**Background**

An online brand sells small camera drones to beginners aged 14 and over. They fly in living rooms and, on calm dry days, in gardens. Most returns follow a first knock against furniture, worn-out motors or a dropped parcel. The brand wants a mini quadcopter with propeller guards that arrives ready to fly.

**Goals**

- Hover for 12 minutes on one battery, at 3.7 V nominal and 30 W.
- Send live video to a phone. The pilot aims the view from 20° above level to straight down.
- Hold position indoors without satellite signals.
- Let the owner change the battery with one hand and no tool, and a propeller with a small screwdriver.
- Recharge within 90 minutes from a 5 V, 2 A USB supply, through the brand's lead, which ends in a micro-USB B plug.

**Constraints**

- The aircraft and its padding share a carton space of 250 × 210 × 60 mm.
- Ready to fly it weighs less than 250 g, the limit of the lightest drone class.
- It survives a hand leaning on its back with 50 N and a 20 N bump on a guard's rim.
- A flat hand pressing on a guard with 4 N must not reach the blades.
- Volume is 100,000 a year. The factory cost aim is 28 dollars with battery, without handset.
- The maker is a consumer electronics firm with a toolroom, moulding presses, stamping, CNC machining, printing and painting, board assembly, plastic welding and die cutting. Its suppliers offer die casting, composite sheet, springs, motors, cells, connectors and camera modules.

## Design

**What the living room asks for**

1. **Load cases.** I design to 180 g, so each rotor carries 0.180 × 9.81 / 4 = 0.44 N in the hover. Twelve minutes at 30 W takes 6.0 Wh. A hand's 50 N puts 12.5 N on each of four feet. A 20 N bump decelerates 180 g at 111 m/s², so a 45 g battery pulls on its catch with 5 N.

**Four rings round a narrow body**

2. **Fixed ducts, no folding arms.** Folding arms would pack smaller. But a fore-and-aft bump at the outermost rim, 112 mm from the middle, would load a hinge at the body's side with 20 N × 91 mm = 1.8 N·m, and the guards would have to come off to fold. Fixed ducts fit the carton and arrive ready to fly.

3. **76 mm rotors at 130 × 95 mm centres.** With guards the outline is 225 × 190 mm. Filling the 210 mm length would allow 86 mm rotors and cut ideal hover power by 12%, but it leaves no padding fore and aft. The smaller ducts leave 10 mm there and 12 mm at each side.

4. **One moulded frame.** Ducts, webs, motor pods and deck are a single ABS piece with walls of about 1.1 mm. A carbon plate with separate rings would be stiffer, but adds cutting, fasteners and cost at 100,000 a year. Each pod hangs on three struts, 4.8 mm wide and hollow from below, so the mould opens along z. The body shells screw to the deck, so a hand's load goes from the back through deck, webs, ducts and struts to the feet.

5. **Two identical clip-on guards.** Each spans the two ducts of one side, so one mould makes both. PA6 lets the six clips spring over the lip. Two pegs and inner tabs hold the guard sideways. The spokes are upright ovals, 1.7 × 2.8 mm: set upright they are (2.8/1.7)² = 2.7 times as stiff against a hand as laid flat. More than 6 mm separates them from the blades.

**Lift from 3.7 V**

6. **Brushless motors, direct drive.** Small brushed motors are cheaper, but their brushes wear, and worn motors are a cause of returns. I buy a 1503 outrunner of 7,500 rpm/V and 0.1 ohm. Hover needs an estimated 3.4 mN·m at 14,800 rpm, against 4 rated and 6.5 peak. Voltage needed is 14,800/7,500 + 2.9 A × 0.1 = 2.3 V, which leaves room for control. Two 1.5 × 4 × 2 mm bearings carry the shaft. At peak torque each of three M1.6 screws, on a 4.5 mm radius, sees 0.5 N.

7. **Four-blade PA6 propellers in two hands.** Diagonal rotors turn alike, so torques cancel. The hub is a push fit on the shaft, and two M1.4 screws hold it to the motor's bell. Tip clearance in the duct is over 2 mm.

**A battery that one hand can change**

8. **One 1,800 mAh pouch cell.** It holds 1.8 × 3.7 = 6.7 Wh, so the 12 minutes use 90% of it. Four motors at 5.5 A draw 22 A; the controller holds the total there, below the 25 A connector and the cell's 27 A (15 C).

9. **A cased pack from the tail.** A belly door would compete with the downward camera and the vents. The pack slides over the deck between two rails. Bevels along its underside key it against going in upside down, and a pinch at the tail frees the latch and draws it. A pocket in the frame holds the battery plug, so insertion force stays off the solder joints.

10. **A step-down charger inside the pack.** A linear one at 1.8 A would lose (5 − 3.7) × 1.8 = 2.3 W beside the cell. A thermistor on the cell guards the charge.

**Aiming the view**

11. **One tilt axis, no stabilised gimbal.** The cost aim rules out extra axes. The camera sits in a 24.4 mm drum in the nose and turns 117°, from 27° up to straight down.

12. **Servo behind the drum.** In line, drum and servo need 24 + 20.9 = 45 mm, and the nose is only 43 mm wide. So the servo lies behind and drives through 38:26 sector gears. Under 6 g at the drum's full 12.2 mm radius would need 0.7 mN·m; the drive gives 5 rated, 12 peak. Foam takes up the trunnions' play, and its drag must be tested. Stops stand 3° beyond each end.

**Sensing and wires**

13. **Boards round the deck.** The main board (30 × 67 mm, four layers) hangs below it. A bought Wi-Fi module lies in the belly beside a downward camera for position hold. Vents cool both; dry use permits open vents and motors.

14. **Wires in the struts.** Three phase wires and a lamp pair run from each pod in one strut channel, closed by a cover. Each kind of signal lead has its own number of ways, so one kind cannot be plugged in for another. Leads to the belly have slack for service.

**Making it at 100,000 a year**

- Injection moulding, ABS: frame, shells, top plate, wire covers, drum halves, bezel, lens ring, servo clamp, button, pack tray and lid. Most ribs and bosses have draft; the main shut-off faces lean 3.5°.
- Injection moulding, other: PA6 guards, propellers and servo gear; acetal drum gear; frosted PC feet, which the lamps shine through.
- FR4 boards, etched and assembled: main, pack and foot lamp boards.
- Die-cut foam: drum pad, barometer ring, cell bed and cushions.
- Bought: motors, servo, cameras, video module, cell, thermistor, connectors, switch, nose lamps, 34 tapping screws and 21 machine screws.

**Putting it together**

1. Pass each motor's plug through its pod and screw the motor down.
2. Fit top plate, foam pad and clamped servo to the upper shell; screw it to the deck.
3. Screw the main board under the deck.
4. Fit feet and lamp boards, plug in the leads, close the wire covers.
5. Close the drum round its camera, lay it in its seats, press on its gear with a fork in both timing holes, and try the tilt.
6. Load the belly, plug it in while it lies open alongside, then screw it on.
7. Fit propellers by hand of rotation, clip on guards, slide in the welded pack.

For service, the guards unclip, each propeller should pull off its shaft once two screws are out, and six screws free the belly.

**Check against the brief**

- Carton: met, 225 × 190 × 50.7 mm, with under 5 mm left for padding above and below. Whether that saves the aircraft in a dropped parcel isn't shown: the padding must be worked out for the drop, and if it needs more height I must ask the brand for a taller carton.
- Under 250 g: met at the 180 g design mass. My sum of the pieces is nearer 199 g, so first units must be weighed.
- 12 minutes, 30 W at 3.7 V: missed by my sum at 199 g, where the hover takes about 16% more power: 35 W × 0.2 h = 7.0 Wh, and the cell holds 6.7. Even at 180 g the energy reserve is only 10%, or 6% if the hover draws the 8.5 A that the wiring is planned for, and the time is to be tested. Before release the aircraft must lose 199 − 180 = 19 g, and more to make up for the finger protection. If it can't, I must ask the brand whether a larger cell and pack may feed a hover above 30 W, with the aircraft still below the 180 × 4/3.4 = 212 g at which hovering takes the motors' full rated torque.
- View: met, 27° up to straight down. It is not stabilised.
- Live video and position hold: to be tested.
- Battery without a tool: met; the one-hand pinch, estimated at 3.5 N, is to be tested.
- Propeller with a screwdriver: to be tested. The screws need nothing else, but the hub is also a push fit with 0.04 mm of interference and must come off by hand; if it sticks, its bore must be opened. The guard has to come off first, and the strain in its six square-hooked clips is still to be worked out.
- Charge in 90 minutes through micro-USB B: connector met, with the pack taken out; time, estimated at 70 minutes, to be tested.
- 50 N and 20 N: to be tested. I estimate 26 and 34 MPa in the frame, a thin margin for ABS. My 20 N acts from the side; the fore-and-aft bump, with its 1.8 N·m at the body's side, has yet to be calculated. A fast crash can crack it, so struts and webs must be thickened wherever trial frames fail.
- 4 N on a guard: to be tested; I estimate 5 N before contact.
- Cost: not costed; all parts must be priced against the 28 dollars before tooling. Single-axis tilt, one guard mould, a moulded frame and stock motors serve it.
- Known weakness: 23 mm lies open between a guard's ring and rim, about 20 mm between the ring and the guard's hub, and the ducts are open below, so a fingertip can reach the blades. I left this open for airflow and mass, but a warning is not enough: before release, closer rings in the guards and a grille under each duct must keep a test finger off the blades. They will cost some thrust and mass, and at 199 g the hover already takes 3.4 × 199/180 = 3.8 of the motors' rated 4 mN·m. Still to be worked out are the spacing of the bars, their stiffness under a finger's push, and what carries them beside the body, where the guards have no rim. The model doesn't yet have the closer rings, the grilles, the mass savings or a larger cell.

design.py (build123d, millimetres) builds the pieces and their assembly, and ends with product, the parts list, where each made piece names the folder of its shop programs. Its other words: bodies: what moves as one, the first standing still; joins: how the copies of a body hold; joints: a tree, each at 0 in the pose drawn; after: joints that move first; holds_by: the pair that keeps a setting, or hand, or load; flexible: thin and springy; couples: gears, screws, belts and cables; cables: drawn only; order: each copy with the way it comes from, and how far; show: about six seconds of the product at work; comes_out: pulls right out; limbs: a latch, tab or flap that bends as part of its piece; yearly: how many are made in a year; spec: the ratings, loads, sizes and flows of such a product; drives: what moves each axis; tools: tool points with their payload; balances: it walks, flies, swims or balances. Part 1 of 3:

FILE: design.py
"""Ducted camera quadcopter: four brushless rotors, a tilting nose camera, a slide-in pack. The nose points to -y."""

import math
from functools import cache

from build123d import *


# ---- Rotors
ROTOR_X, ROTOR_Y = 65, 47.5
CORNERS = [(1, -1), (-1, -1), (-1, 1), (1, 1)]  # front left, front right, rear right, rear left
SIDES = (1, -1)

# ---- Thread-forming screws 1.7, in all plastic bosses
SCREW_D, PILOT, PILOT_DEPTH, CLEAR, BOSS, WELL = 1.7, 1.35, 5.6, 1.9, 3.5, 3.5
DRAFT = 0.6  # bosses, ribs and core pins
CORNER_R, ROOT_R = 0.6, 0.4  # inside corners between walls, and at the roots of ribs and bosses
SHUT_OFF = 3.5  # lean of the edges at which cavity and core shut on each other

# ---- Body
WALL = 1.2
SEAM, BELLY = 28.5, 10
NOSE, TAIL, BAY_MOUTH = -74.5, 66, 62.3
UPPER_MOUTH, LOWER_MOUTH = (15.3, 62.03, 44.5), (15.15, 65.73, 15.6)  # where the lead-in on each shell's open end begins
PLAN = [(21.6, -80), (20.9, 0), (16.2, 72)]  # the flank at the seam is the arc through these
SPINE = [(72, 45.4), (10, 48.7), (-42, 47.4)]  # the back is the arc through these
NOSE_TOP, NOSE_BOTTOM, NOSE_R, NOSE_LEAN = 41.6, 16.8, (9, 7.5), (1, 0.35)  # radius and lean: above and below the seam
KEEL = [(-50, 12.5), (-22, BELLY), (50, BELLY), (72, 11.2)]
SPINE_R = 1.6
BILGE_IN, BILGE_TOP = 4.2, 15.2  # chamfer along the belly
CHEEK_FLAT, CHEEK_BEVEL, CHEEK_END = 17.8, 0.85, -36  # bevel: inset for each mm outward
SLOT_HALF, BROW_Y, BROW_Z, RAMP_Y = 13.5, -49.4, 44.4, -42.5
WAIST, WAIST_GAP = 45, 0.2  # the frame forms the flanks from -WAIST to WAIST
CHEEK_SCREWS = [(s * 17.2, -70.5) for s in SIDES]
WAIST_SCREWS = [(s * 17.2, -8) for s in SIDES]
TAIL_SCREWS = [(s * 9.5, 54.5) for s in SIDES]
DECK_SCREWS = [(s * 16.5, y) for s in SIDES for y in (-28, 28)]
SEAT = 1.4  # plastic under the shell screws' heads
WELL_TOP = 16.6  # where the belly's wells meet the frame's bosses

# ---- Belly
PANEL_HALF, PANEL_Y, PANEL_Z = 9, (-36.5, -6.5), 10.6
VENT_PITCH, VENT_Y = (4.6, 8), -21.6
REAR_PANEL_Y, REAR_PANEL_Z = (33.5, 50), 11.2
LAMPS, LAMP_BOSS_D, LAMP_MOUTH, LAMP_SEAT = [(s * 15, -39) for s in SIDES], 9.6, 7.9, 12.5
PEG_X, PEG_Y, PEG_TIP = 14.8, -27.5, 5
PAD_X, PAD_Y, PAD_LENGTH, PAD_WIDTH, PAD_Z = 13.7, 33.5, 30, 7, 7.3
FLOW_Y, FLOW_SEAT, FLOW_RING_D = 3, 12.9, 8.2  # downward camera
WELL_RIM_D, BILGE_SLIT, TAIL_STRIP = 4.9, (16.9, 8), ((3.5, 10.5), (59.4, 61))
BUTTON_Y, BUTTON_D = 25.5, 7.6

# ---- Top plate
PLATE_W, PLATE_Y, PLATE_T = 28.6, (-34.5, 31.5), 1.6
PLATE_RIBS, PLATE_RIB_Y = (4, 7.4, 10.8), (-31, 21.2)
PLATE_STUDS = [(s * 8.7, 25.6) for s in SIDES]
PLATE_PEGS, PLATE_PEG_D = [(s * 11, y) for s in SIDES for y in (-26, 14)], 2

# ---- Frame
DUCT_BOTTOM, LIP_Z, LIP_R = 16.2, 29.3, 46.5
THROAT = [(40.2, DUCT_BOTTOM), (40.45, 23), (42.4, 26.7), (45.6, LIP_Z), (54, 33.6)]  # wall, bell mouth, its run-out into the web
DUCT_SKIN = [(41.3, DUCT_BOTTOM), (41.55, 23.2), (43.5, 26.2), (LIP_R, 28.3), (54.5, 32.5)]
FRAME_WALL = 1.1
RIDGE_Z, RIDGE_FALL, WEB_END = 33.2, 0.066, 65.4
WEB_SAG = [(0, 0), (14, 1.9), (48, 2.7)]  # the web's top falls from its ridge along the arc through these
DECK_Y, DECK_Z = (-34, 57), SEAM - FRAME_WALL
DECK_WINDOWS = [(-7, 5), (15, 30), (35, 50)]  # they lighten the deck under the pack
WEB_END_WALL, WEB_RIBS, WEB_TIE_X = 2, (38.5, 33.2), 50  # ribs in the web from the flank to each duct, and from duct to duct
DUCT_ROOT, DUCT_ROOT_R = [(41.7, 14), (42.15, 26), DUCT_SKIN[4]], 8  # the duct's wall is thicker inside the web
SHELF_T, SHELF_NOTCH_X, SHELF_NOTCH_R = 2.2, 84.6, 4.9  # under the guard's bridge; its end blends into both lips
STRUT_ANGLES = (143, 23, 263)  # front left duct; the first carries the wires
STRUT_R, STRUT_W, STRUT_H, STRUT_BLEND, CHANNEL_W = (9.4, 40.7), 4.8, 4.8, 1.4, 2.9
POD_Z, POD_R, POD_FLOOR = (5.2, 14), (10.2, 9.5), (10.5, 11.7)
CLIP_ANGLES, LUG_R, LUG_Z = (240, 330, 60), 46.3, 26.4
COVER_T, COVER_SCREWS, COVER_SEAT = 1, [(24.5, -28.6), (24.5, 28.6), (58.5, 0)], 17.6
TONGUE_W, TONGUE_R = CHANNEL_W - 0.3, POD_R[0] + 0.2  # each arm of a wire cover ends in a tongue that passes the pod's rim
WIRE_Y, LAMP_WIRE_Y, WIRE_NOTCH = 21, 12.1, (10, 26.8)  # the motors' and the foot lamps' plugs, and the notch in the flank for both

# ---- Guard
RIM_R, RIM_TOP, RIM_START, SKIRT_END, RIM_END = (45.4, 47.5), 30.9, 224, 65, 70
DOME_TOP, DOME_R = 37.9, 141.5  # spokes and ring lie on this sphere
RING_R, RING_W, RING_H, SPOKE_W, SPOKE_H = 21.5, 1.8, 2.6, 1.7, 2.8
# each spoke's ends at the rim and at the hub, and its width where it blends into the rim
SPOKES = [((-32, -33.3), (1.2, 2.7), 3), ((34.6, -30.8), (6.2, 2.6), 3.6), ((32.7, 32.8), (6.2, 3.4), 3.6), ((1.9, 46.3), (1.3, 3.3), 2.2)]
BRIDGE_END, SKIRT_PLAY = 86, 0.03  # the open rim is springy and hugs the lip, which takes a knock from the side
GUARD_PEGS, GUARD_PEG_D, GUARD_PEG_H = [(x, 0) for x in (70.5, 77)], 2, 2.8  # from the bridge into the shelf
TAB_ANGLES, TAB_R, TAB_W = (232, 250, 311, 340, 52), 43.6, 2.6  # tabs inside the lip, beside the clips and clear of the spokes

# ---- Foot and its lamp
FOOT_R, FOOT_BORE, FOOT_FLOOR = (8.7, 10.4), 7.1, (2.4, 3.6)
FOOT_SCREW_R, FOOT_SCREW_ANGLES = 4.9, (120, 240)  # from the wire strut
LAMP_BOARD_D, THIN_BOARD = 13.8, 0.8

# ---- Motor 1503, origin on its mounting face: three M1.6 on a circle of 9, shaft 1.5, bearings 1.5 x 4 x 2
MOTOR_Z, MOTOR_PCD, MOTOR_SCREW_ANGLES = POD_FLOOR[1], 9, (60, 180, 300)
BASE_T, TUBE_D, TUBE_H, BEARING_Z = 2, 5.2, 6.9, (0.7, 4.9)
STATOR_D, STACK, STACK_Z, TEETH, POLES = 15, 3, 3.9, 9, 12
BELL_D, BELL_Z, SHAFT_D, SHAFT_TOP = 18.6, (2.8, 9.3), 1.5, 12.8

# ---- Propeller
PROP_Z, HUB_D, HUB_H, PROP_SCREW_R, HUB_SEAT, BLADES = MOTOR_Z + BELL_Z[1], 11, 5.6, 2.9, 2.4, 4
HUB_BORE, HUB_BORE_DEPTH, BLADE_EDGE, BLADE_CAMBER = SHAFT_D - 0.04, 3.9, 0.4, 0.05  # the blind bore is a push fit on the shaft
# radius, width in plan, blade angle, height of the middle, sweep, thickness
BLADE = [(4.6, 4.6, 24, 2.4, 0, 1.4), (10, 7.4, 26, 2.9, 0.2, 1.15), (16, 9.2, 21, 3.2, 0.4, 1), (23, 9.4, 16, 3.3, 0.2, 0.95),
         (30, 8, 12.5, 3.2, -0.4, 0.9), (35.5, 5.8, 10.5, 3, -1, 0.85), (38, 3.4, 9.5, 2.9, -1.5, 0.8)]

# ---- Nose camera; the drum's pieces have the lens along +z
TILT_Y, TILT_UP, TILT_RANGE = -62.4, 27, 117  # it stands 27 above level and turns to straight down
DRUM_R, DRUM_HALF, TRUNNION_D, TRUNNION_PLAY = 12.2, 12, 6, 0.2
DRUM_PAD, DRUM_PAD_Z = (8, 4, 1.5), 32  # foam on the slot's back wall: it holds the trunnions against their seats and drags on the drum
STOP_Y, STOP_REACH, STOP_W, LUG_FACE = 4.9, 9.6, 3, 4.4  # tilt stops, 3 degrees beyond each end of the servo's range
DRUM_SCREWS = [(8.9, 5.5), (-8.9, -5.5)]
BOSS_FACE, BOSS_R, BEZEL_FACE, HOOD_FACE = 13.2, 9, 15.6, 14.9
LENS_RING_D, LENS_RING_H = (9.1, 11.2), 2
GATE_RELIEF = (0.5, 1.1)  # round the back of the bezel's bore, wide and high: room for the ring's gate
BEZEL_PIN = (7.3, 0)  # clocks the bezel's notches
CAMERA_W, CAMERA_H, BARREL_D, BARREL_H, CAMERA_SEAT = 8, 3.5, 6.6, 2.8, BOSS_FACE - WALL
MODULE, DRUM_TEETH, SERVO_TEETH, BACKLASH, GEAR_X = 0.6, 26, 38, 0.06, (15.2, 17.4)
TIMING_D, TIMING_IN = 1.2, 2.3  # a hole in each gear, inside its pitch circle: both lie on the line of centres when the mesh is right
KEY_D, KEY_FLATS = 5.2, 3.6
SERVO_Y = TILT_Y + MODULE * (DRUM_TEETH + SERVO_TEETH) / 2
SERVO_X, SERVO_W, SERVO_L, EAR_X, OUTPUT_X, OUTPUT_D, OUTPUT_FLATS = (-4.5, 11), 8.2, 16.2, (7, 8), (13.5, 16.4), 3.9, 3
CLAMP_SCREWS, CLAMP_W, CLAMP_T, CLAMP_NIP = [(-6.6, -45), (8.7, -36.3)], 4.2, 1.4, 0.2  # a sprung strap across the servo's lower end
CLAMP_Z = SEAM - SERVO_W / 2 - 0.3

# ---- Boards and plugs
BOARD_W, BOARD_L, BOARD_T, BOARD_Z = 30, 67, 1, 21
BOARD_SCREWS = [(s * 12, t * 30.5) for s in SIDES for t in SIDES]
BARO_AT, FOAM, FOAM_CORNER, FOAM_HOLE, AERIAL_AT = (0, 10), (7, 7, 3), 1.5, 3.5, (0, 31.8)
FOAM_SEAT = BOARD_Z + BOARD_T + 0.7 * FOAM[2]  # squeezes the foam by 30%
VIDEO_W, VIDEO_L, VIDEO_Y, VIDEO_Z, VIDEO_SCREWS = 20, 28, -21, 15.5, [(7.5, -29.5), (-7.5, -13.5)]
VIDEO_SOCKET, VIDEO_SOCKET_AT = (3, 8, 1.2), (1.8 - VIDEO_W / 2, -1)  # for the nose camera's plug
ARM_PITCH, ARM_SOCKET = 2, (10, 7.6, 2)  # Pico-Lock 2.0, three ways
SIGNAL_PITCH, LAMP_SOCKET = 1, (4, 4.3, 2.9)  # JST SH, two ways
SIGNAL_AT = {"servo": (4.4, -BOARD_L / 2), "lamps": (-4.4, -BOARD_L / 2), "video": (0, -6)}  # mouths, facing the nose
SIGNAL_WAYS = {"servo": 3, "lamps": 5, "video": 4}  # JST SH; each lead has its own number of ways, so that none is swapped
SIGNAL_SOCKET = {name: (ways * SIGNAL_PITCH + 2, *LAMP_SOCKET[1:]) for name, ways in SIGNAL_WAYS.items()}
SWITCH_W, SWITCH_BODY, SWITCH_H, PLUNGER_D, SWITCH_TRAVEL = 6, 3.5, 9.5, 3.5, 0.25
BLADE_PITCH, BLADE_Z, PLUG_W, PLUG_T = 6, 34.1, 11, 5  # two-blade battery connector
PLUG_KEY_W, PLUG_KEY_T, PLUG_PLAY = 14, 2, 0.06  # its side keys slide into a pocket of the frame

# ---- Pack
PACK_HALF, PACK_FRONT, PACK_Z, PACK_SEAM, PACK_WALL = 14.3, -17.7, (SEAM + 0.1, 44.8), 31.6, 1
NOSE_CHAMFER, PACK_KEY, RAIL_X = 1.5, 1.5, PACK_HALF + 0.3  # the chamfers along its underside key the pack against going in upside down
DIRECTOR_W, DIRECTOR_H = 0.5, 0.35  # ridge on the tray's rim that melts into the lid in the ultrasonic weld
CAP_Y = BAY_MOUTH + 0.25
CELL, CELL_Y, CELL_BED = (25, 54, 12), 31.5, (22, 45, 1)  # it lies on foam tape, with 1.2 above it to swell
CELL_Z, CELL_ENDS = PACK_Z[0] + PACK_WALL + CELL_BED[2], (CELL_Y - CELL[1] / 2, CELL_Y + CELL[1] / 2)
CUSHION, CUSHION_Z, CUSHION_GAP, BULKHEAD_T = (17, 7, 1.5), 38.9, 1.1, 1.2  # foam between each end of the cell and a bulkhead
TAB_Z, TAB_REACH, THERMISTOR_AT = CELL_Z + 4, 6.9, (-10.9, 38)
PACK_BOARD_W, PACK_BOARD_L, USB_Y, TAB_X, CHARGE_LAMP_AT = 25.6, 18, -7.5, 6.5, (-5.6, -3.8)
PACK_BOARD_Y = PACK_FRONT + PACK_WALL + 0.2 + PACK_BOARD_L / 2
HOLD_DOWNS = [(11.8, -14), (12.1, -1)]  # the lid's ribs over the board's sides
CRUSH_X, CRUSH_W, CRUSH_NIP, CRUSH_LEAD = 4.5, 1.2, 0.04, 0.3  # the tray's ribs round the board's edge
USB_NOTCH, USB_RELIEF = ((12.5, 16), (USB_Y - 4.3, USB_Y + 4.3)), 0.5  # micro-USB B; its flange dips below the board's face
LATCH_W, LATCH_ROOT, LATCH_BARB, LATCH_LIFT, GRIP_END = 18, 51, 0.8, 6.8, TAIL + 3
PLUG_Y = PACK_FRONT - 0.3 - PLUG_T / 2
PLUG_FRONT = PLUG_Y - PLUG_T / 2
PLUG_STOP, PLUG_STOP_TOP = (PLUG_FRONT - 2.4, PLUG_FRONT - PLUG_PLAY), BLADE_Z + 1  # front wall of the battery plug's pocket
PLUG_POSTS_Y = PACK_FRONT - 0.15  # its posts stop the pack


# ---------------------------------------------------------------- features that many mouldings share
def slope(degrees):
    return math.tan(math.radians(degrees))


def polar(r, degrees):
    return r * math.cos(math.radians(degrees)), r * math.sin(math.radians(degrees))


def posts(spots, d, tip, root, draft=DRAFT):
    """Round bosses or core pins along z: d across at the tip, growing toward the root."""
    high, way = abs(root - tip), math.copysign(1, root - tip)
    return [Solid.make_cone(d / 2, d / 2 + high * slope(draft), high, Plane((x, y, tip), z_dir=(0, 0, way))) for x, y in spots]


def pilots(spots, mouth, way=1):
    """Core pins for the screws' holes, from a boss's mouth along z."""
    return posts(spots, PILOT - 0.1, mouth + way * PILOT_DEPTH, mouth - way, 0.5)


def rib(xs, ys, tip, root, draft=DRAFT, corner=0):
    """A rib or a pocket's steel along z: xs by ys at the tip, growing toward the root."""
    grow = abs(root - tip) * slope(draft)
    with BuildPart() as block:
        for z, more in ((tip, 0), (root, grow)):
            with BuildSketch(Plane((sum(xs) / 2, sum(ys) / 2, z))):
                sizes = abs(xs[1] - xs[0]) + 2 * more, abs(ys[1] - ys[0]) + 2 * more
                RectangleRounded(*sizes, corner + more) if corner else Rectangle(*sizes)
        loft(ruled=True)
    return block.part


def pair(solid):
    """A feature and its mirror image on the other side."""
    return [solid, solid.mirror(Plane.YZ)]


def turned(points, arc=360):
    """A ring or hub about z from its (r, z) outline."""
    with BuildPart() as ring:
        with BuildSketch(Plane.XZ):
            Polygon(*counter_clockwise(points), align=None)
        revolve(axis=Axis.Z, revolution_arc=arc)
    return ring.part


def prism(points, plane, half):
    """An outline on a plane, drawn out to both sides."""
    with BuildPart() as bar:
        with BuildSketch(plane):
            Polygon(*counter_clockwise(points), align=None)
        extrude(amount=half, both=True)
    return bar.part


def within(edges, **spans):
    """The edges whose middles lie in the given spans of x, y and z."""
    return ShapeList(e for e in edges if all(low <= getattr(e.center(), axis.upper()) <= high for axis, (low, high) in spans.items()))


def corners(shape, hollow=True, least=60, **spans):
    """The edges at which the surface turns by over least degrees: a moulding's hollow ones, or else the proud ones of the steel that forms them."""
    normals, found = {}, []
    for face in shape.faces():
        for edge in face.edges():
            normal = face.normal_at(edge @ 0.5)
            other = normals.setdefault(edge, normal)
            if normal.get_angle(other) > least and (normal.cross(edge % 0.5).dot(other) > 0) == hollow:
                found.append(edge)
    return within(found, **spans)


def counter_clockwise(points):
    area = sum(a[0] * b[1] - b[0] * a[1] for a, b in zip(points, [*points[1:], points[0]]))
    return points if area > 0 else points[::-1]


# ---------------------------------------------------------------- the body's skin
def flank(rows):
    """The body's plan, lofted through rows of (height, inset)."""
    with BuildPart() as body:
        for z, inset in rows:
            with BuildSketch(Plane.XY.offset(z)):
                with BuildLine():
                    left = ThreePointArc(*[(x - inset, y) for x, y in PLAN])
                    right = ThreePointArc(*[(inset - x, y) for x, y in PLAN])
                    Line(left @ 0, right @ 0)
                    Line(left @ 1, right @ 1)
                make_face()
        loft(ruled=True)
    return body.part


@cache
def side_view(inset):
    """The body's outline seen from the side, on Plane.YZ."""
    with BuildSketch() as view:
        with BuildLine():
            ThreePointArc(*SPINE)
            Polyline(SPINE[2], (NOSE + NOSE_LEAN[0], NOSE_TOP), (NOSE, SEAM), (NOSE + NOSE_LEAN[1], NOSE_BOTTOM), *KEEL, SPINE[0])
        make_face()
        for spot, radius in ((SPINE[2], 60), ((NOSE, NOSE_TOP), NOSE_R[0]), ((NOSE, NOSE_BOTTOM), NOSE_R[1]), (KEEL[0], 60), (KEEL[1], 60)):
            fillet(view.vertices().sort_by_distance((*spot, 0))[0], radius)
        if inset:
            offset(amount=-inset, kind=Kind.INTERSECTION)
    return view.sketch


def back(lift):
    """All that lies under the body's back, raised by lift."""
    with BuildPart() as under:
        with BuildSketch(Plane.YZ):
            with BuildLine():
                arc = ThreePointArc(*[(y, z + lift) for y, z in SPINE])
                Polyline(arc @ 1, (SPINE[2][0], SEAM), (SPINE[0][0], SEAM), arc @ 0)
            make_face()
        extrude(amount=30, both=True)
    return under.part


def cheek_bevel(wall):
    """What the wide bevel takes off the left cheek; it runs out in a slanted facet."""
    with BuildPart() as kept:
        for out in (-0.9, 5):
            with BuildSketch(Plane.YZ.offset(CHEEK_FLAT + out)):
                add(side_view(round(out * CHEEK_BEVEL + wall * math.hypot(1, CHEEK_BEVEL), 2)))
        loft(ruled=True)
    end = CHEEK_END + 1.6 * wall
    with BuildPart() as cutter:
        add(prism([(CHEEK_FLAT - 0.8, -85), (CHEEK_FLAT + 4.9, -85), (CHEEK_FLAT + 4.9, end - 6.5), (CHEEK_FLAT - 0.8, end + 1.5)], Plane.XY.offset(SEAM), 30))
        add(kept.part, mode=Mode.SUBTRACT)
    return cutter.part


def pad(inset):
    """The left landing pad under the tail."""
    with BuildPart() as bar:
        with BuildSketch(Plane((PAD_X, PAD_Y - 2, PAD_Z + inset))):
            SlotOverall(PAD_LENGTH + 4 - 2 * inset, PAD_WIDTH - 2 * inset, rotation=90)
        extrude(amount=8.5 - inset, taper=-1)
        fillet(bar.faces().sort_by(Axis.Z)[0].edges(), 3 - inset)
        add(rib((0, 30), (PAD_Y - PAD_LENGTH / 2 + 1.2 + inset, TAIL), PAD_Z - 1, 17, 5), mode=Mode.INTERSECT)  # its front is flat
    return bar.part


def behind(y, wall=0):
    """All behind an end face at y, which leans in from the seam for draft."""
    return prism([(y - wall - 0.45, 3), (90, 3), (90, 54), (y - wall - 0.45, 54), (y - wall, SEAM)], Plane.YZ, 30)


@cache
def skin(wall):
    """The body as one solid; with a wall, the room inside it, open at the tail."""
    bilge = (BILGE_IN - 0.4) / (BILGE_TOP - BELLY)
    with BuildPart() as body:
        with BuildSketch(Plane.YZ):
            add(side_view(wall))
        extrude(amount=30, both=True)
        knee = BILGE_TOP + wall / 3
        add(flank([(knee - 8, 0.4 + 8 * bilge + wall), (knee, 0.4 + wall), (SEAM, wall), (52, 0.8 + wall)]), mode=Mode.INTERSECT)
        if not wall:
            shoulders = [e for e in body.edges() if e.length > 60 and e.center().Z > 46]
            fillet(shoulders, SPINE_R)
        else:  # the inside corner between belly and bilge
            fillet([e for e in within(body.edges(), y=(NOSE, TAIL), z=(0, knee - 0.1)) if abs(e.center().X) > PANEL_HALF], WALL)
        add(pair(cheek_bevel(wall)), mode=Mode.SUBTRACT)
        # the camera's slot between the cheeks, and the ramp above it
        across = (-SLOT_HALF - wall, SLOT_HALF + wall)
        for end in (5, 52):
            add(rib(across, (-90, BROW_Y + wall), SEAM, end, 1, 0.8 + wall), mode=Mode.SUBTRACT)
        fall = (SPINE[2][1] - BROW_Z) / (RAMP_Y - BROW_Y)
        ramp = prism([(BROW_Y - 5, BROW_Z - 5 * fall - 1.1 * wall), (RAMP_Y + 5, SPINE[2][1] + 5 * fall - 1.1 * wall), (BROW_Y - 5, 60)], Plane.YZ, 30)
        add(ramp & rib(across, (-90, RAMP_Y - 0.6 + wall), SEAM, 52, 1, 2.6 + wall), mode=Mode.SUBTRACT)
        # the belly's two vent panels and its landing pads
        add(rib((wall - PANEL_HALF, PANEL_HALF - wall), (PANEL_Y[0] + wall, PANEL_Y[1] - 3), PANEL_Z + wall, 15, 5, 1.6 - wall))
        add(rib((-PANEL_HALF - wall, PANEL_HALF + wall), (PANEL_Y[0] - wall, PANEL_Y[1] + wall), PANEL_Z + wall, 5, 5, 1.6 + wall), mode=Mode.SUBTRACT)
        add(rib((-PANEL_HALF - wall, PANEL_HALF + wall), (REAR_PANEL_Y[0] - wall, REAR_PANEL_Y[1] + wall), REAR_PANEL_Z + wall, 5, 5, 1 + wall), mode=Mode.SUBTRACT)
        add(pair(pad(1.15 * wall)))
    return body.part


def mouth(half, y, z, past=0):
    """The steel that shuts a shell's open end. From z to the seam its back and sides lean by SHUT_OFF, which leaves a lead-in on both walls."""
    way, lean, flare = math.copysign(1, SEAM - z), slope(SHUT_OFF), slope(10)
    with BuildPart() as steel:
        for run in (-past, abs(SEAM - z) + 1):
            with BuildSketch(Plane((0, y, z + way * run))):
                side = [(half + run * lean + reach * flare, reach) for reach in (-2.5, (run + past) * lean)]
                Polygon(*side, *[(-u, v) for u, v in side[::-1]], align=None)
        loft(ruled=True)
    return steel.part


def gable(ridge):
    """The front half of the web's section, on Plane.YZ."""
    with BuildSketch() as section:
        with BuildLine():
            roof = ThreePointArc(*[(-y, ridge - sag) for y, sag in WEB_SAG])
            Polyline(roof @ 1, (-WEB_SAG[2][0], BELLY), (0, BELLY), roof @ 0)
        make_face()
    return section.sketch


def waist(gap):
    """The part of the flanks that belongs to the frame."""
    half = [(WAIST + gap, DUCT_BOTTOM - gap), (WAIST + 0.7 + gap, SEAM), (WAIST - 0.7 + gap, 36)]
    with BuildPart() as part:
        with BuildSketch(Plane.YZ):
            add(gable(RIDGE_Z + 0.25 + gap))
            mirror(about=Plane.YZ)
            Polygon(*half, *[(-y, z) for y, z in half[::-1]], align=None, mode=Mode.INTERSECT)
        extrude(amount=40, both=True)
    return part.part


def trunnion_seats():
    return Solid.make_cylinder((TRUNNION_D + TRUNNION_PLAY) / 2, 31, Plane((-15.5, TILT_Y, SEAM), z_dir=(1, 0, 0)))


def tilt_stops(way):
    """A rib on each cheek behind the trunnion, from the seam up or down; the drum's lugs meet it."""
    return pair(rib((DRUM_HALF + 0.5, SLOT_HALF + 0.6), (TILT_Y + STOP_Y, TILT_Y + STOP_Y + STOP_W), SEAM + way * (STOP_REACH + 0.6), SEAM))


def servo_cradle():
    """Two notched ribs with a lead-in take the servo's case; the left one bears on its ears."""
    notch, tip = (SERVO_Y - SERVO_W / 2 - 0.01, SERVO_Y + SERVO_W / 2 + 0.01), SEAM + 0.5
    with BuildPart() as cradle:
        for x in (0, EAR_X[1] + 0.18):
            add(rib((x, x + 1), (BROW_Y + 0.6, notch[1] + 1.4), tip, 50))
        add([rib((-2, 12), notch, SEAM + SERVO_L - SERVO_W / 2, SEAM, 0.5), rib((-2, 12), notch, tip + 1, tip - 0.1, 25)], mode=Mode.SUBTRACT)
    return cradle.part


@cache
def make_upper_shell():
    with BuildPart() as room:
        add(skin(WALL))
        split(bisect_by=Plane.XY.offset(SEAM), keep=Keep.TOP)
        fillet(corners(room.part, False, z=(SEAM + 0.1, 50), y=(NOSE, TAIL)), CORNER_R)
        add(posts(CHEEK_SCREWS, BOSS, SEAM, 50) + posts(DECK_SCREWS, BOSS, SEAM, 50, 0.5) + posts(CLAMP_SCREWS, BOSS, CLAMP_Z, 50, 0.5), mode=Mode.SUBTRACT)
        add(pair(rib((14, CHEEK_SCREWS[0][0]), (CHEEK_SCREWS[0][1] - 1.2, CHEEK_SCREWS[0][1] + 1.2), SEAM + 0.6, 50)), mode=Mode.SUBTRACT)
        (x, front), (x, rear), half = *DECK_SCREWS[:2], BOSS / 2 + 0.06  # a tie holds each front boss to the flank, and each rear one runs into it
        add(pair(rib((x, 23), (front - 0.5, front + 0.5), RIDGE_Z, 50)) + pair(rib((x - half, 23), (rear - half, rear + half), RIDGE_Z, 50, 0.5, BOSS / 2)), mode=Mode.SUBTRACT)
        add(pair(rib((6.5, 7.5), (PACK_FRONT, BAY_MOUTH - 6), PACK_Z[1] + 0.25, 50)), mode=Mode.SUBTRACT)  # rails over the pack
        add(servo_cradle(), mode=Mode.SUBTRACT)
        fillet(corners(room.part, False, z=(RIDGE_Z + 0.1, 50), y=(TILT_Y, TAIL)), ROOT_R)
    with BuildPart() as shell:
        add(skin(0))
        split(bisect_by=Plane.XY.offset(SEAM), keep=Keep.TOP)
        add(room.part, mode=Mode.SUBTRACT)
        add(tilt_stops(1) + posts(CLAMP_SCREWS, BOSS, CLAMP_Z, SEAM, 0.5))
        add([behind(BAY_MOUTH), mouth(*UPPER_MOUTH)], mode=Mode.SUBTRACT)
        add(waist(WAIST_GAP) - flank([(10, 1.9), (40, 1.9)]) - posts(DECK_SCREWS, BOSS, SEAM, 50, 0.5), mode=Mode.SUBTRACT)
        add(trunnion_seats(), mode=Mode.SUBTRACT)
        add(pilots(CHEEK_SCREWS + DECK_SCREWS, SEAM) + pilots(CLAMP_SCREWS, CLAMP_Z), mode=Mode.SUBTRACT)
        add(posts(PLATE_PEGS, PLATE_PEG_D + 0.3, 45.5, 50), mode=Mode.SUBTRACT)
    return shell.part


def lamp_boss():
    return turned([(0, LAMP_MOUTH), (3.1, LAMP_MOUTH), (LAMP_BOSS_D / 2 - 0.1, LAMP_MOUTH + 1.5), (LAMP_BOSS_D / 2 + 0.05, 15.5), (0, 15.5)])


def shell_wells():
    """The steel that forms the wells of the belly's screws."""
    return posts(CHEEK_SCREWS, WELL, SEAM - SEAT, 5, 0.5) + posts(WAIST_SCREWS + TAIL_SCREWS, WELL, WELL_TOP - SEAT, 5, 0.5)


@cache
def make_lower_shell():
    with BuildPart() as room:
        add(skin(WALL))
        split(bisect_by=Plane.XY.offset(SEAM), keep=Keep.BOTTOM)
        fillet(corners(room.part, False, z=(0, SEAM - 0.1), y=(NOSE, BROW_Y + 2)), CORNER_R)
        add(pair(rib((13, 23), (-80, CHEEK_SCREWS[0][1] + 2.75), SEAM + 1, 5, 0.5)), mode=Mode.SUBTRACT)
        add(posts(WAIST_SCREWS + TAIL_SCREWS, WELL + 1.9, WELL_TOP, 5), mode=Mode.SUBTRACT)
        add(pair(rib((WAIST_SCREWS[0][0], 23), (WAIST_SCREWS[0][1] - 2.2, WAIST_SCREWS[0][1] + 2.2), DUCT_BOTTOM - 0.4, 5)), mode=Mode.SUBTRACT)
        add(rib((-20, 20), (BAY_MOUTH - WALL, BAY_MOUTH - 0.1), SEAM + 1, 5, 0.5), mode=Mode.SUBTRACT)  # tail wall, which the pack's latch catches
        add(rib((GEAR_X[1] + 0.5, 23), (TILT_Y - 0.5, TILT_Y + 0.5), SEAM + 1, 5, 0.5), mode=Mode.SUBTRACT)  # keeps the drum's gear on its key
        add(posts(VIDEO_SCREWS, BOSS, VIDEO_Z, 5), mode=Mode.SUBTRACT)
        add(posts([(-x, y) for x, y in VIDEO_SCREWS], 1.6, VIDEO_Z, 5), mode=Mode.SUBTRACT)
        socket = CAMERA_W / 2 + 0.15
        add(rib((-socket - 1, socket + 1), (FLOW_Y - socket - 1, FLOW_Y + socket + 1), FLOW_SEAT + 1.8, 5), mode=Mode.SUBTRACT)
        add(rib((-socket, socket), (FLOW_Y - socket, FLOW_Y + socket), FLOW_SEAT, FLOW_SEAT + 3))
        add([Pos(x, y) * turned([(2.6, 10.4), (3.65, 10.4), (3.75, 16), (0, 16), (0, LAMP_SEAT), (2.55, LAMP_SEAT)]) for x, y in LAMPS])
        edges = corners(room.part, False, z=(0, SEAM - 0.1))
        fillet(within(edges, y=(REAR_PANEL_Y[1] + 2, TAIL)), CORNER_R)  # the tail's wall and bosses
        edges = corners(room.part, False, z=(0, SEAM - 0.1))
        fillet(within(edges, y=(NOSE, BROW_Y)) + within(edges, y=(FLOW_Y - CAMERA_W, FLOW_Y + CAMERA_W), z=(0, FLOW_SEAT - 1)) + within(edges, z=(0, BELLY + 0.5), y=(NOSE, 0)), ROOT_R)
    with BuildPart() as shell:
        add(skin(0))
        with Locations(*LAMPS):
            add(lamp_boss())
        with BuildPart() as peg:
            with BuildSketch(Plane((PEG_X, PEG_Y + 0.8, PEG_TIP))):
                RectangleRounded(2.4, 4.2, 0.4)
            with BuildSketch(Plane((PEG_X, PEG_Y, 12))):
                RectangleRounded(3.6, 8.6, 0.5)
            loft(ruled=True)
        mirror(peg.part, about=Plane.YZ)
        split(bisect_by=Plane.XY.offset(SEAM), keep=Keep.BOTTOM)
        add(room.part, mode=Mode.SUBTRACT)
        add(tilt_stops(-1))
        add([behind(TAIL), mouth(*LOWER_MOUTH)], mode=Mode.SUBTRACT)
        add(rib((-11.6, 11.6), (BAY_MOUTH + 0.12, 80), 12.6, 5), mode=Mode.SUBTRACT)  # a finger reaches the latch between the fins
        add(waist(WAIST_GAP) - flank([(10, 1.9), (40, 1.9)]) - posts(WAIST_SCREWS, WELL + 1.6, WELL_TOP, 5), mode=Mode.SUBTRACT)
        add(trunnion_seats(), mode=Mode.SUBTRACT)
        add(shell_wells(), mode=Mode.SUBTRACT)
        add([p - skin(0).translate((0, 0, 0.6)) for p in posts(CHEEK_SCREWS, WELL_RIM_D, SEAM - 4, 5)], mode=Mode.SUBTRACT)  # a sunk rim round each cheek's well
        add(rib((0.1 - SLOT_HALF, SLOT_HALF - 0.1), (-55, BROW_Y + 0.6), KEEL[0][1] + 0.8, 5, 3, 0.8), mode=Mode.SUBTRACT)  # step along the slot's lower edge
        add(pair(rib(*TAIL_STRIP, BELLY + 0.8, 5, 3, 0.4)), mode=Mode.SUBTRACT)
        add(pair(rib((BILGE_SLIT[0] - 0.8, BILGE_SLIT[0] + 0.8), (BILGE_SLIT[1] - 0.5, BILGE_SLIT[1] + 0.5), 15, 9, 1)), mode=Mode.SUBTRACT)
        add(posts([(0, FLOW_Y)], BARREL_D, BELLY + (FLOW_RING_D - BARREL_D) / 2, BELLY - 0.5, 45), mode=Mode.SUBTRACT)  # bevel round the downward lens
        add(posts(CHEEK_SCREWS, CLEAR, SEAM + 1, SEAM - 3) + posts(WAIST_SCREWS + TAIL_SCREWS, CLEAR, WELL_TOP + 1, WELL_TOP - 3), mode=Mode.SUBTRACT)
        add(posts(VIDEO_SCREWS, PILOT - 0.05, PANEL_Z + 0.7, VIDEO_Z + 1), mode=Mode.SUBTRACT)
        add(posts(LAMPS, 3.1, 9, 14) + posts(LAMPS, 4.4, LAMP_MOUTH + 1.2, 7, 5), mode=Mode.SUBTRACT)
        add(posts([(0, FLOW_Y)], BARREL_D + 0.3, 9, 14) + posts([(0, BUTTON_Y)], BUTTON_D + 0.5, 9, 13), mode=Mode.SUBTRACT)
        with BuildSketch(Plane.XY.offset(9)):  # vents
            with Locations((0, VENT_Y)), GridLocations(*VENT_PITCH, 3, 4):
                Rectangle(1.2, 3.4)
            with Locations((0, -25.4)), GridLocations(22, 1, 2, 1):
                Rectangle(1.2, 5)
            with Locations((0, 42)), GridLocations(4.55, 5.6, 4, 2):
                Circle(0.7)
            with Locations((0, 13.6)), GridLocations(15.6, 5, 2, 2):
                Polygon((-4.2, 0.8), (0, -1.8), (4.2, 0.8), (4.2, 2), (0, -0.6), (-4.2, 2), align=None)
        extrude(amount=3.6, mode=Mode.SUBTRACT)
        for k in range(4):  # grooves across the pads
            y = PAD_Y + 5.6 * (k - 1.5)
            add(pair(rib((9, 19), (y - 0.45, y + 0.45), BELLY - 0.2, 5, 3) - pad(0.45)), mode=Mode.SUBTRACT)
    return shell.part


@cache
def make_top_plate():
    middle, length = sum(PLATE_Y) / 2, PLATE_Y[1] - PLATE_Y[0]
    with BuildPart() as ribs:
        with BuildSketch(Plane.XY.offset(47)):
            with Locations(*[(s * x, sum(PLATE_RIB_Y) / 2) for s in SIDES for x in PLATE_RIBS]):
                SlotOverall(PLATE_RIB_Y[1] - PLATE_RIB_Y[0], 1.4, rotation=90)
            with Locations(*PLATE_STUDS):
                Circle(3)
        extrude(amount=5)
        add(back(PLATE_T + 0.4), mode=Mode.INTERSECT)
    with BuildPart() as plate:
        with BuildSketch(Plane((0, middle, 47))):
            RectangleRounded(PLATE_W, length, 5)
        extrude(amount=5)
        add(back(PLATE_T), mode=Mode.INTERSECT)
        chamfer(plate.faces().sort_by(Axis.Z)[-1].edges(), 1)
        add(ribs.part)
        with BuildSketch(Plane.XY.offset(49.8)):  # the studs are moulded to look like socket screws
            with Locations(*PLATE_STUDS):
                Circle(2.4)
                Circle(1.8, mode=Mode.SUBTRACT)
                RegularPolygon(1, 6)
        extrude(amount=2, mode=Mode.SUBTRACT)
        add(back(0), mode=Mode.SUBTRACT)
        for xs in ((-9.3, -4.6), (-3.4, 3.4), (4.6, 9.3)):  # cored from below, between crossed ribs that bear on the shell
            for ys in ((PLATE_Y[0] + 2.5, -15.2), (-14, 3.2), (4.4, PLATE_STUDS[0][1] - 4)):
                add(back(0.5) & rib(xs, ys, 50, 47, corner=2), mode=Mode.SUBTRACT)
        add(posts(PLATE_PEGS, PLATE_PEG_D, 46.2, 49.2))
    return plate.part


# ---------------------------------------------------------------- the frame
def strut_z(r):
    """Height of a strut's underside at radius r: it rises from the pod and levels off at the duct."""
    return DUCT_BOTTOM + 0.1 - 0.12 * (STRUT_R[1] - r) - 0.0074 * (STRUT_R[1] - r) ** 2


def arch(half_section, r0, r1, blend=0, corner=0):
    """A symmetrical section carried along a strut's curve, on the +x axis; it swells by blend where it meets the duct, and corner rounds its top."""
    with BuildPart() as bar:
        for t in (0, 0.2, 0.4, 0.58, 0.72, 0.83, 0.91, 0.96, 1) if blend else (0, 0.2, 0.4, 0.6, 0.8, 1):
            r, swell = r0 + (r1 - r0) * t, blend * t**14
            half = [(y + swell, z + swell if z > 0 else z) for y, z in half_section]
            with BuildSketch(Plane.YZ.offset(r)) as section:
                with Locations((0, strut_z(r))):
                    Polygon(*half, *[(-y, z) for y, z in half[::-1]], align=None)
                if corner:
                    fillet(section.vertices().group_by(Axis.Y)[-1], corner)
        loft()
    return bar.part


def bell(points, top=None):
    """A duct's inner or outer face, filled to its axis; with top, it ends at the lip."""
    wall, knee, middle, lip, run_out = points
    with BuildPart() as solid:
        with BuildSketch(Plane.XZ):
            with BuildLine():
                low = wall if top else (wall[0] - 0.07, wall[1] - 2)
                Polyline((0, low[1]), low, knee)
                ThreePointArc(knee, middle, lip)
                end = (lip[0], top) if top else run_out
                Polyline(lip, end, (0, end[1]), (0, low[1]))
            make_face()
        revolve(axis=Axis.Z)
    return Rot(0, 0, 180 + 10) * solid.part


def duct_root():
    """A duct's outer face inside the web, filled to its axis: wall and run-out, blended."""
    wall, knee, run_out = DUCT_ROOT
    with BuildPart() as solid:
        with BuildSketch(Plane.XZ) as section:
            Polygon((0, wall[1]), wall, knee, run_out, (0, run_out[1]), align=None)
            fillet(section.vertices().sort_by_distance((*knee, 0))[0], DUCT_ROOT_R)
        revolve(axis=Axis.Z)
    return Rot(0, 0, 180 + 10) * solid.part


def web(drop, plan):
    """The front left web between the ducts: plan, up to the web's sloping top less drop."""
    with BuildPart() as block:
        for x in (15, WEB_END + 1):
            with BuildSketch(Plane.YZ.offset(x)):
                add(gable(RIDGE_Z - RIDGE_FALL * (x - PLAN[1][0]) - drop))
        loft(ruled=True)
        add(plan, mode=Mode.INTERSECT)
    return block.part


@cache
def pod():
    """A motor pod with its three struts, the wire strut along +x."""
    (z0, z1), (r0, r1), (under, over) = POD_Z, POD_R, POD_FLOOR
    with BuildPart() as part:
        add(turned([(2.2, under), (r0 - 1.5, under), (r0 - FRAME_WALL, z0), (r0, z0), (r1, z1), (r1 - FRAME_WALL, z1), (r1 - 1.2, over), (2.2, over)]).rotate(Axis.Z, 60))
        fillet(corners(part.part), CORNER_R)
        spots = [polar(FOOT_SCREW_R, a) for a in FOOT_SCREW_ANGLES]
        add(posts(spots, BOSS, FOOT_FLOOR[1], under + 0.3))
        fillet(corners(part.part), ROOT_R)
        with PolarLocations(0, 3):
            add(arch([(STRUT_W / 2, 0), (STRUT_W / 2 - 0.08, STRUT_H - 0.8), (STRUT_W / 2 - 0.8, STRUT_H)], *STRUT_R, STRUT_BLEND))
        with PolarLocations(0, 2, 120, 240):  # the plain struts are hollow too, with a cross rib
            add([channel(10.8, 25.5), channel(26.5, 39.7)], mode=Mode.SUBTRACT)
        add(pilots(spots, FOOT_FLOOR[1]), mode=Mode.SUBTRACT)
        with BuildSketch(Plane.XY.offset(under - 0.1)):
            with Locations(*[polar(MOTOR_PCD / 2, a) for a in MOTOR_SCREW_ANGLES]):
                Circle(0.9)
            with Locations((3.8, 0)):
                RectangleRounded(8, 3.6, 0.8)  # with the centre hole, this slot passes the motor's plug and leads
        extrude(amount=2, mode=Mode.SUBTRACT)
    return part.part


def channel(r0, r1):
    """The steel that hollows a strut from below."""
    with BuildPart() as steel:
        add(arch([(CHANNEL_W / 2, -1), (CHANNEL_W / 2 - 0.08, STRUT_H - 1.2)], r0, r1, corner=CORNER_R))
        ends = [face for face in steel.faces() if face.geom_type == GeomType.PLANE and abs(face.normal_at().X) > 0.99]
        fillet([edge for face in ends for edge in face.edges().sort_by(Axis.Z)[1:]], ROOT_R)
    return steel.part


@cache
def lug():
    """The ledge under the lip that a guard's clip hooks on, between two ribs; on the +x axis."""
    with BuildPart() as part:
        add(rib((42.5, LUG_R), (-2.8, 2.8), LUG_Z, 28.6))
        with GridLocations(1, 9.4, 1, 2):
            add(rib((40.8, 46), (-0.5, 0.5), 23, 28.6) & prism([(40, 23), (44.6, 24.8), (47, 27.6), (47, 29), (40, 29)], Plane.XZ, 2))
    return part.part


AT_DUCT = Pos(ROTOR_X, -ROTOR_Y)

@cache
def quarter():
    """The front left duct with its half of the web."""
    air = AT_DUCT * bell(THROAT)
    with BuildPart() as part:
        add(AT_DUCT * bell(DUCT_SKIN, LIP_Z))
        add(web(0, rib((0, WEB_END - 0.15), (0.2 - WAIST, 5), DUCT_BOTTOM, 36)))
        with BuildSketch(Plane.XY.offset(LIP_Z)):  # shelf under the guard's bridge; it runs into a clip's rib
            Polygon((WEB_END - 1, 0), (WEB_END - 1, -4), (SHELF_NOTCH_X - 2.3, -8.1), (SHELF_NOTCH_X - 1.5, -6.1), (SHELF_NOTCH_X - 4.5, 0), align=None)
            with Locations((SHELF_NOTCH_X, 0)):
                Circle(SHELF_NOTCH_R + 0.05, mode=Mode.SUBTRACT)
        extrude(amount=-SHELF_T)
        add([AT_DUCT * Rot(0, 0, a) * lug() for a in CLIP_ANGLES])
        fillet(corners(part.part, least=30, x=(WEB_END - 1, WEB_END + 12), y=(-8, 0), z=(0, LIP_Z - 1)), CORNER_R)  # under the shelf
        add(air, mode=Mode.SUBTRACT)
        add(AT_DUCT * Rot(0, 0, STRUT_ANGLES[0]) * pod())
        add(AT_DUCT * Rot(0, 0, STRUT_ANGLES[0]) * channel(8.3, 42.5), mode=Mode.SUBTRACT)
    return part.part


def flank_wall(inset=0):
    return flank([(DUCT_BOTTOM - 1, 0.2 + inset), (36, inset)])


def web_pockets():
    """The steel that hollows the left web from below, round its ribs and the wire cover's bosses."""
    low, above = DUCT_BOTTOM - 1, (DUCT_BOTTOM, 36)
    with BuildPart() as steel:
        add(web(FRAME_WALL, rib((0, WEB_END - 1.5), (0.4 + WEB_END_WALL - WAIST, 5), 36, low)) - AT_DUCT * duct_root())
        split(bisect_by=Plane.XZ)
        mirror(about=Plane.XZ)
        add(flank_wall(), mode=Mode.SUBTRACT)
        fillet(corners(steel.part, False, z=above), CORNER_R)
        add([rib((0, ROTOR_X), (s * y - 0.55, s * y + 0.55), low - 0.1, 36) for s in SIDES for y in WEB_RIBS], mode=Mode.SUBTRACT)
        add([rib((WEB_TIE_X - 0.55, WEB_TIE_X + 0.55), (-WAIST, WAIST), low - 0.1, 36), *posts(COVER_SCREWS[2:], BOSS, COVER_SEAT + 1, 36)], mode=Mode.SUBTRACT)
        fillet(corners(steel.part, False, z=above), ROOT_R)
        add(posts(COVER_SCREWS[:2], BOSS, COVER_SEAT + 1, 36), mode=Mode.SUBTRACT)
    return steel.part


def pack_rail():
    """The left rail beside the pack, ramped toward the tail and past the upper shell's boss. The bevel at its foot is the pack's key."""
    boss_y, end = DECK_SCREWS[1][1], DECK_Y[1]
    with BuildPart() as rail:
        with BuildSketch(Plane.XY.offset(SEAM - 0.3)):
            for front, ramp, rear in ((PLUG_STOP[0], boss_y - 5.4, boss_y - 2.4), (boss_y + 2.4, end - 5, end - 0.2)):
                Polygon((RAIL_X, front), (RAIL_X + 1.1, front), (RAIL_X + 1.1, ramp), (RAIL_X + 1.5, rear), (RAIL_X + 0.6, rear), (RAIL_X, ramp), align=None)
        extrude(amount=2.8)
        toe, crest = RAIL_X - PACK_KEY + 0.05, SEAM + PACK_KEY - 0.05
        with BuildSketch(Plane.XZ.offset(6 - end)) as key:
            Polygon((toe - 1, SEAM - 0.3), (RAIL_X + 0.03, SEAM - 0.3), (RAIL_X + 0.03, crest), (RAIL_X, crest), (toe, SEAM), (toe - 1, SEAM), align=None)
            fillet(key.vertices().sort_by_distance((toe, SEAM, 0))[0], CORNER_R)
        extrude(amount=end - 6 - PACK_FRONT)
        for front, rear in ((PLUG_STOP[0], boss_y - 5.4), (boss_y + 2.4, end - 6)):  # a cove along its outer foot
            with BuildSketch(Plane((RAIL_X + 1.1 + ROOT_R, rear, SEAM + ROOT_R), x_dir=(1, 0, 0), z_dir=(0, -1, 0))):
                Rectangle(ROOT_R + 0.2, ROOT_R + 0.2, align=Align.MAX)
                Circle(ROOT_R, mode=Mode.SUBTRACT)
            extrude(amount=rear - front)
    return rail.part


def behind_plug():
    """All behind the posts of the battery plug's pocket, whose faces lean from the deck for the mould's shut-off."""
    return prism([(PLUG_POSTS_Y + run * slope(SHUT_OFF), SEAM - run) for run in (1, -10)] + [(0, SEAM + 10), (0, SEAM - 1)], Plane.YZ, 20)


def plug_housing():
    """Takes the push and the pull on the battery plug at the height of its blades; its posts stop the pack."""
    side = PLUG_KEY_W / 2 + 1.4
    with BuildPart() as housing:
        add(rib((-RAIL_X - 0.5, RAIL_X + 0.5), PLUG_STOP, PLUG_STOP_TOP, SEAM - 0.3))
        add(rib((-side, side), (PLUG_FRONT - 1, PACK_FRONT), PLUG_STOP_TOP, SEAM - 0.3) - behind_plug())
        add(pair(rib((side - 1.2, side - 0.2), (DECK_Y[0] + 1, PLUG_FRONT - 1), PLUG_STOP_TOP, SEAM - 0.3)
                 & prism([(DECK_Y[0] + 1.2, DECK_Z), (PLUG_FRONT, DECK_Z), (PLUG_FRONT, PLUG_STOP_TOP), (PLUG_STOP[0], PLUG_STOP_TOP - 0.5), (DECK_Y[0] + 1.2, SEAM + 0.5)], Plane.YZ, 20)))
    return housing.part


def plug_pocket(more=0):
    """The steel that forms the battery plug's pocket, with a lead-in under the deck."""
    play = PLUG_PLAY + more
    with BuildPart() as steel:
        for wide, rear in ((PLUG_W, PACK_FRONT + 0.3), (PLUG_KEY_W, PLUG_FRONT + PLUG_KEY_T)):
            sizes = (-wide / 2 - play, wide / 2 + play), (PLUG_FRONT - play, rear + play)
            add([rib(*sizes, PLUG_STOP_TOP + 0.2, DECK_Z - 0.2, 0.5), rib(*sizes, DECK_Z + 0.7, DECK_Z - 0.2, 35)])
    return steel.part


@cache
def make_frame():
    with BuildPart() as side:
        add(quarter())
        mirror(about=Plane.XZ)
        add(pilots(COVER_SCREWS, COVER_SEAT + 1), mode=Mode.SUBTRACT)
        add(posts(GUARD_PEGS, GUARD_PEG_D + 0.15, LIP_Z - SHELF_T - 1.2, LIP_Z + 1), mode=Mode.SUBTRACT)
        add(flank_wall(0.6), mode=Mode.SUBTRACT)
        for s in SIDES:  # the lips clear the shells
            add(flank([(10, -0.2), (40, -0.2)]) & rib((0, 30), (s * (WAIST + 0.3), s * 75), 40, 10, 0.7), mode=Mode.SUBTRACT)
    with BuildPart() as middle:
        add(flank_wall())
        add(flank([(DUCT_BOTTOM - 2, 1.2), (DECK_Z + 0.5, 1.5), (37, 1.25)]), mode=Mode.SUBTRACT)
        add(waist(0), mode=Mode.INTERSECT)
        add(flank([(DECK_Z, WALL + 0.2), (SEAM, WALL + 0.2)]) & rib((-30, 30), DECK_Y, 40, 20, 0.01))
        fillet([edge for edge in corners(middle.part) if edge.length > WAIST], CORNER_R)
        add(plug_housing())
        add(posts([BARO_AT], FOAM[0] + 0.5, FOAM_SEAT, DECK_Z + 0.3))  # a cup presses the foam down round the barometer
        add(posts([BARO_AT], FOAM[0] - 2.1, FOAM_SEAT + WALL, SEAM + 1), mode=Mode.SUBTRACT)
        add(posts(BOARD_SCREWS, BOSS, BOARD_Z + BOARD_T, DECK_Z + 0.3))
        add(posts(WAIST_SCREWS + TAIL_SCREWS, BOSS, WELL_TOP, DECK_Z + 0.3))
        add(pair(rib((WAIST_SCREWS[0][0], 20.4), (WAIST_SCREWS[0][1] - 1.3, WAIST_SCREWS[0][1] + 1.3), WELL_TOP + 0.5, DECK_Z + 0.3)))
        edges = corners(middle.part, y=(DECK_Y[0] + 0.5, DECK_Y[1]))
        fillet([edge for edge in within(edges, z=(0, DECK_Z + 0.01)) if edge.length > 1] + within(edges, y=(DECK_Y[0], PLUG_POSTS_Y - 0.1), z=(SEAM - 0.01, 36)), ROOT_R)
        add(pair(pack_rail()))
        add(posts(DECK_SCREWS, BOSS + 0.2, SEAM, 36) + posts(DECK_SCREWS, WELL - 0.2, DECK_Z, DECK_Z - 1), mode=Mode.SUBTRACT)  # seats for the shell's bosses and their screws
        add(plug_pocket(), mode=Mode.SUBTRACT)
        add(pilots(BOARD_SCREWS, BOARD_Z + BOARD_T) + pilots(WAIST_SCREWS + TAIL_SCREWS, WELL_TOP), mode=Mode.SUBTRACT)
        add(posts(WAIST_SCREWS + TAIL_SCREWS, 1.7, SEAM - 5, SEAM + 1), mode=Mode.SUBTRACT)  # the long bosses are cored from above
        with BuildSketch(Plane.XY.offset(DECK_Z - 0.1)):
            with Locations(*DECK_SCREWS):
                Circle(CLEAR / 2)
            with Locations((0, PLUG_Y + 4)):
                RectangleRounded(BLADE_PITCH + 2, 9, 0.5)  # the battery plug's blades rise through here
            for front, rear in DECK_WINDOWS:
                with Locations((0, (front + rear) / 2)):
                    RectangleRounded(19, rear - front, 3)
        extrude(amount=FRAME_WALL + 0.2, mode=Mode.SUBTRACT)
    with BuildPart() as frame:
        add(middle.part)
        add(pair(side.part))
        add(frame.part.cut(*pair(web_pockets())), mode=Mode.REPLACE)
        add([rib((-23, 23), [s * y for y in WIRE_NOTCH], BOARD_Z + 1, 14, 3) for s in SIDES], mode=Mode.SUBTRACT)  # the arms' wires come in here
    return frame.part


def wire_cover(side):
    """Closes the web's pocket and both wire struts from below."""
    top, under = DUCT_BOTTOM, DUCT_BOTTOM - COVER_T
    shoulders = [rib((0, TONGUE_R), (s * TONGUE_W / 2, s * STRUT_W), 0, top, draft=0) for s in SIDES]
    arm = AT_DUCT * Rot(0, 0, STRUT_ANGLES[0]) * (arch([(STRUT_W / 2 - 0.2, -0.12 - 1.1), (STRUT_W / 2 - 0.2, -0.12)], STRUT_R[0], STRUT_R[1] + 1.2) - shoulders)
    with BuildPart() as cover:
        with BuildSketch(Plane.XY.offset(under)):
            Polygon((15, 0.3 - WAIST), (WEB_END - 0.2, 0.3 - WAIST), (WEB_END - 0.2, WAIST - 0.3), (15, WAIST - 0.3), align=None)
            with Locations((ROTOR_X, 0)), GridLocations(1, 2 * ROTOR_Y, 1, 2):
                Circle(DUCT_SKIN[0][0] - 0.3, mode=Mode.SUBTRACT)
        extrude(amount=COVER_T)
        add(flank([(10, 0.2), (20, 0.2)]), mode=Mode.SUBTRACT)
        arm = arm.split(Plane.XY.offset(top), Keep.BOTTOM)
        add([arm, arm.mirror(Plane.XZ)])
        add(posts(COVER_SCREWS, WELL + 1.8, COVER_SEAT + 1, top - 0.3))
        add(posts(COVER_SCREWS, WELL, COVER_SEAT, under - 1) + posts(COVER_SCREWS, CLEAR, COVER_SEAT + 2, top), mode=Mode.SUBTRACT)
        if side < 0:
            mirror(about=Plane.YZ, mode=Mode.REPLACE)
    return cover.part


@cache
def make_left_wire_cover():
    return wire_cover(1)


@cache
def make_right_wire_cover():
    return wire_cover(-1)


# ---------------------------------------------------------------- guard, foot, propeller
def dome(x, y):
    """The point of the guard's sphere above x, y from a rotor's axis."""
    return Vector(x, y, DOME_TOP - DOME_R + math.sqrt(DOME_R**2 - x * x - y * y))


BARB_R, BARB_W, CLIP_R = LUG_R - 0.6, 5, (LIP_R + 0.05, RIM_R[1] - 0.05)


def clip_window(more=0):
    """The steel that comes down through the rim to form a barb's hook. Its free sides lean by SHUT_OFF."""
    tip = LUG_Z - 0.05
    free = rib((BARB_R - 0.5, RIM_R[1]), (-BARB_W / 2 - 0.05, BARB_W / 2 + 0.05), tip - 0.2, 33, SHUT_OFF)
    return free & rib((RIM_R[0] - 2, CLIP_R[0] + 0.02 + more), (-BARB_W, BARB_W), tip - more, 33, 0.5)


def lip_tab():
    """Lies in the bell mouth with 0.1 of play, so that the lip is held between the tabs and a clip's barb; on the +x axis."""
    outline = [(TAB_R, 27), (RIM_R[0] + 0.4, 27), (RIM_R[0] + 0.4, LIP_Z + 1.1), (RIM_R[0], LIP_Z + 1.1), (TAB_R, LIP_Z - 0.5)]
    return prism(outline, Plane.XZ, TAB_W / 2) & bell(THROAT).translate((0, 0, 0.1))


def spoke(start, end, flare):
    """An upright oval bar on the guard's sphere; it flattens and widens into the rim, and widens into the hub."""
    path = Edge.make_three_point_arc(dome(*start), dome((start[0] + end[0]) / 2, (start[1] + end[1]) / 2), dome(*end))
    sections = [(0, flare, 1.3), (0.03, (flare + SPOKE_W) / 2 - 0.1, 1.7), (0.07, SPOKE_W + 0.1, 2.2), (0.14, SPOKE_W, SPOKE_H - 0.1),
                *[(t, SPOKE_W, SPOKE_H) for t in (0.25, 0.45, 0.65, 0.8)], (0.9, SPOKE_W + 0.15, SPOKE_H), (1, SPOKE_W + 0.9, SPOKE_H - 0.1)]
    with BuildPart() as bar:
        for t, wide, high in sections:
            with BuildSketch(Plane(path @ t, x_dir=Vector(0, 0, 1).cross(path % t), z_dir=path % t)):
                Ellipse(wide / 2, high / 2)
        loft()
    return bar.part


@cache
def make_guard():
    """Spans both ducts of one side; its origin lies between their axes."""
    inner, outer = RIM_R
    with BuildPart() as clip:
        for z, half, draft in ((25.1, 3.2, 0.1), (29.4, 4, 0)):
            with BuildSketch(Plane((sum(CLIP_R) / 2, 0, z))):
                Rectangle(CLIP_R[1] - CLIP_R[0] - draft, 2 * half)
        loft(ruled=True)
        add(prism([(CLIP_R[0] + 0.2, 25.1), (CLIP_R[0] - 0.05, 25.1), (BARB_R, LUG_Z - 0.35), (BARB_R, LUG_Z - 0.05), (CLIP_R[0] + 0.2, LUG_Z - 0.05)], Plane.XZ, BARB_W / 2))
    with BuildPart() as half:
        with BuildSketch(Plane.XZ.rotated((0, 0, RIM_START))) as section:
            Polygon((inner, LIP_Z), (LIP_R + SKIRT_PLAY, LIP_Z), (LIP_R + SKIRT_PLAY, 28.7), (outer - 0.03, 28.7), (outer, RIM_TOP), (inner, RIM_TOP), align=None)
            fillet(section.vertices().group_by(Axis.Y)[-1], 0.7)
        revolve(axis=Axis.Z, revolution_arc=360 - RIM_START + RIM_END)
        add(Rot(0, 0, SKIRT_END) * turned([(inner, 28), (outer + 1, 28), (outer + 1, LIP_Z), (inner, LIP_Z)], 10), mode=Mode.SUBTRACT)  # the skirt ends short of the shelf
        with BuildSketch(Plane.XY.offset(LIP_Z)):  # bridge to the other duct
            Polygon((WEB_END + 0.3 - ROTOR_X, 40), (BRIDGE_END - ROTOR_X, 36), (BRIDGE_END - ROTOR_X, 43), (BRIDGE_END - ROTOR_X - 0.6, ROTOR_Y), (WEB_END + 0.3 - ROTOR_X, ROTOR_Y), align=None)
            Circle(inner + 0.05, mode=Mode.SUBTRACT)
        extrude(amount=RIM_TOP - LIP_Z - 0.05)
        with BuildSketch(Plane.XZ.rotated((0, 0, 160))):
            with Locations((RING_R, dome(RING_R, 0).Z)):
                Ellipse(RING_W / 2, RING_H / 2)
        revolve(axis=Axis.Z)
        add([spoke(*row) for row in SPOKES])
        with BuildPart() as hub:
            with BuildSketch(Plane((3.7, 3, dome(3.7, 3).Z))):
                SlotOverall(9.4, 4)
            extrude(amount=SPOKE_H / 2 + 0.05, both=True)
            fillet(hub.edges().filter_by(Axis.Z, reverse=True), 0.6)
        for a in CLIP_ANGLES:
            add(Rot(0, 0, a) * clip_window(), mode=Mode.SUBTRACT)
            add(Rot(0, 0, a) * clip.part)
        add([Rot(0, 0, a) * lip_tab() for a in TAB_ANGLES])
    with BuildPart() as guard:
        with Locations((0, -ROTOR_Y)):
            add(half.part)
        mirror(about=Plane.XZ)
        r, tip = GUARD_PEG_D / 2, LIP_Z - GUARD_PEG_H
        with Locations(*[(x - ROTOR_X, y) for x, y in GUARD_PEGS]):
            add(turned([(0, tip), (r - 0.45, tip), (r - 0.02, tip + 0.7), (r, LIP_Z + 0.3), (0, LIP_Z + 0.3)]))
    return guard.part


FOOT_SCREWS = [polar(FOOT_SCREW_R, a) for a in FOOT_SCREW_ANGLES]
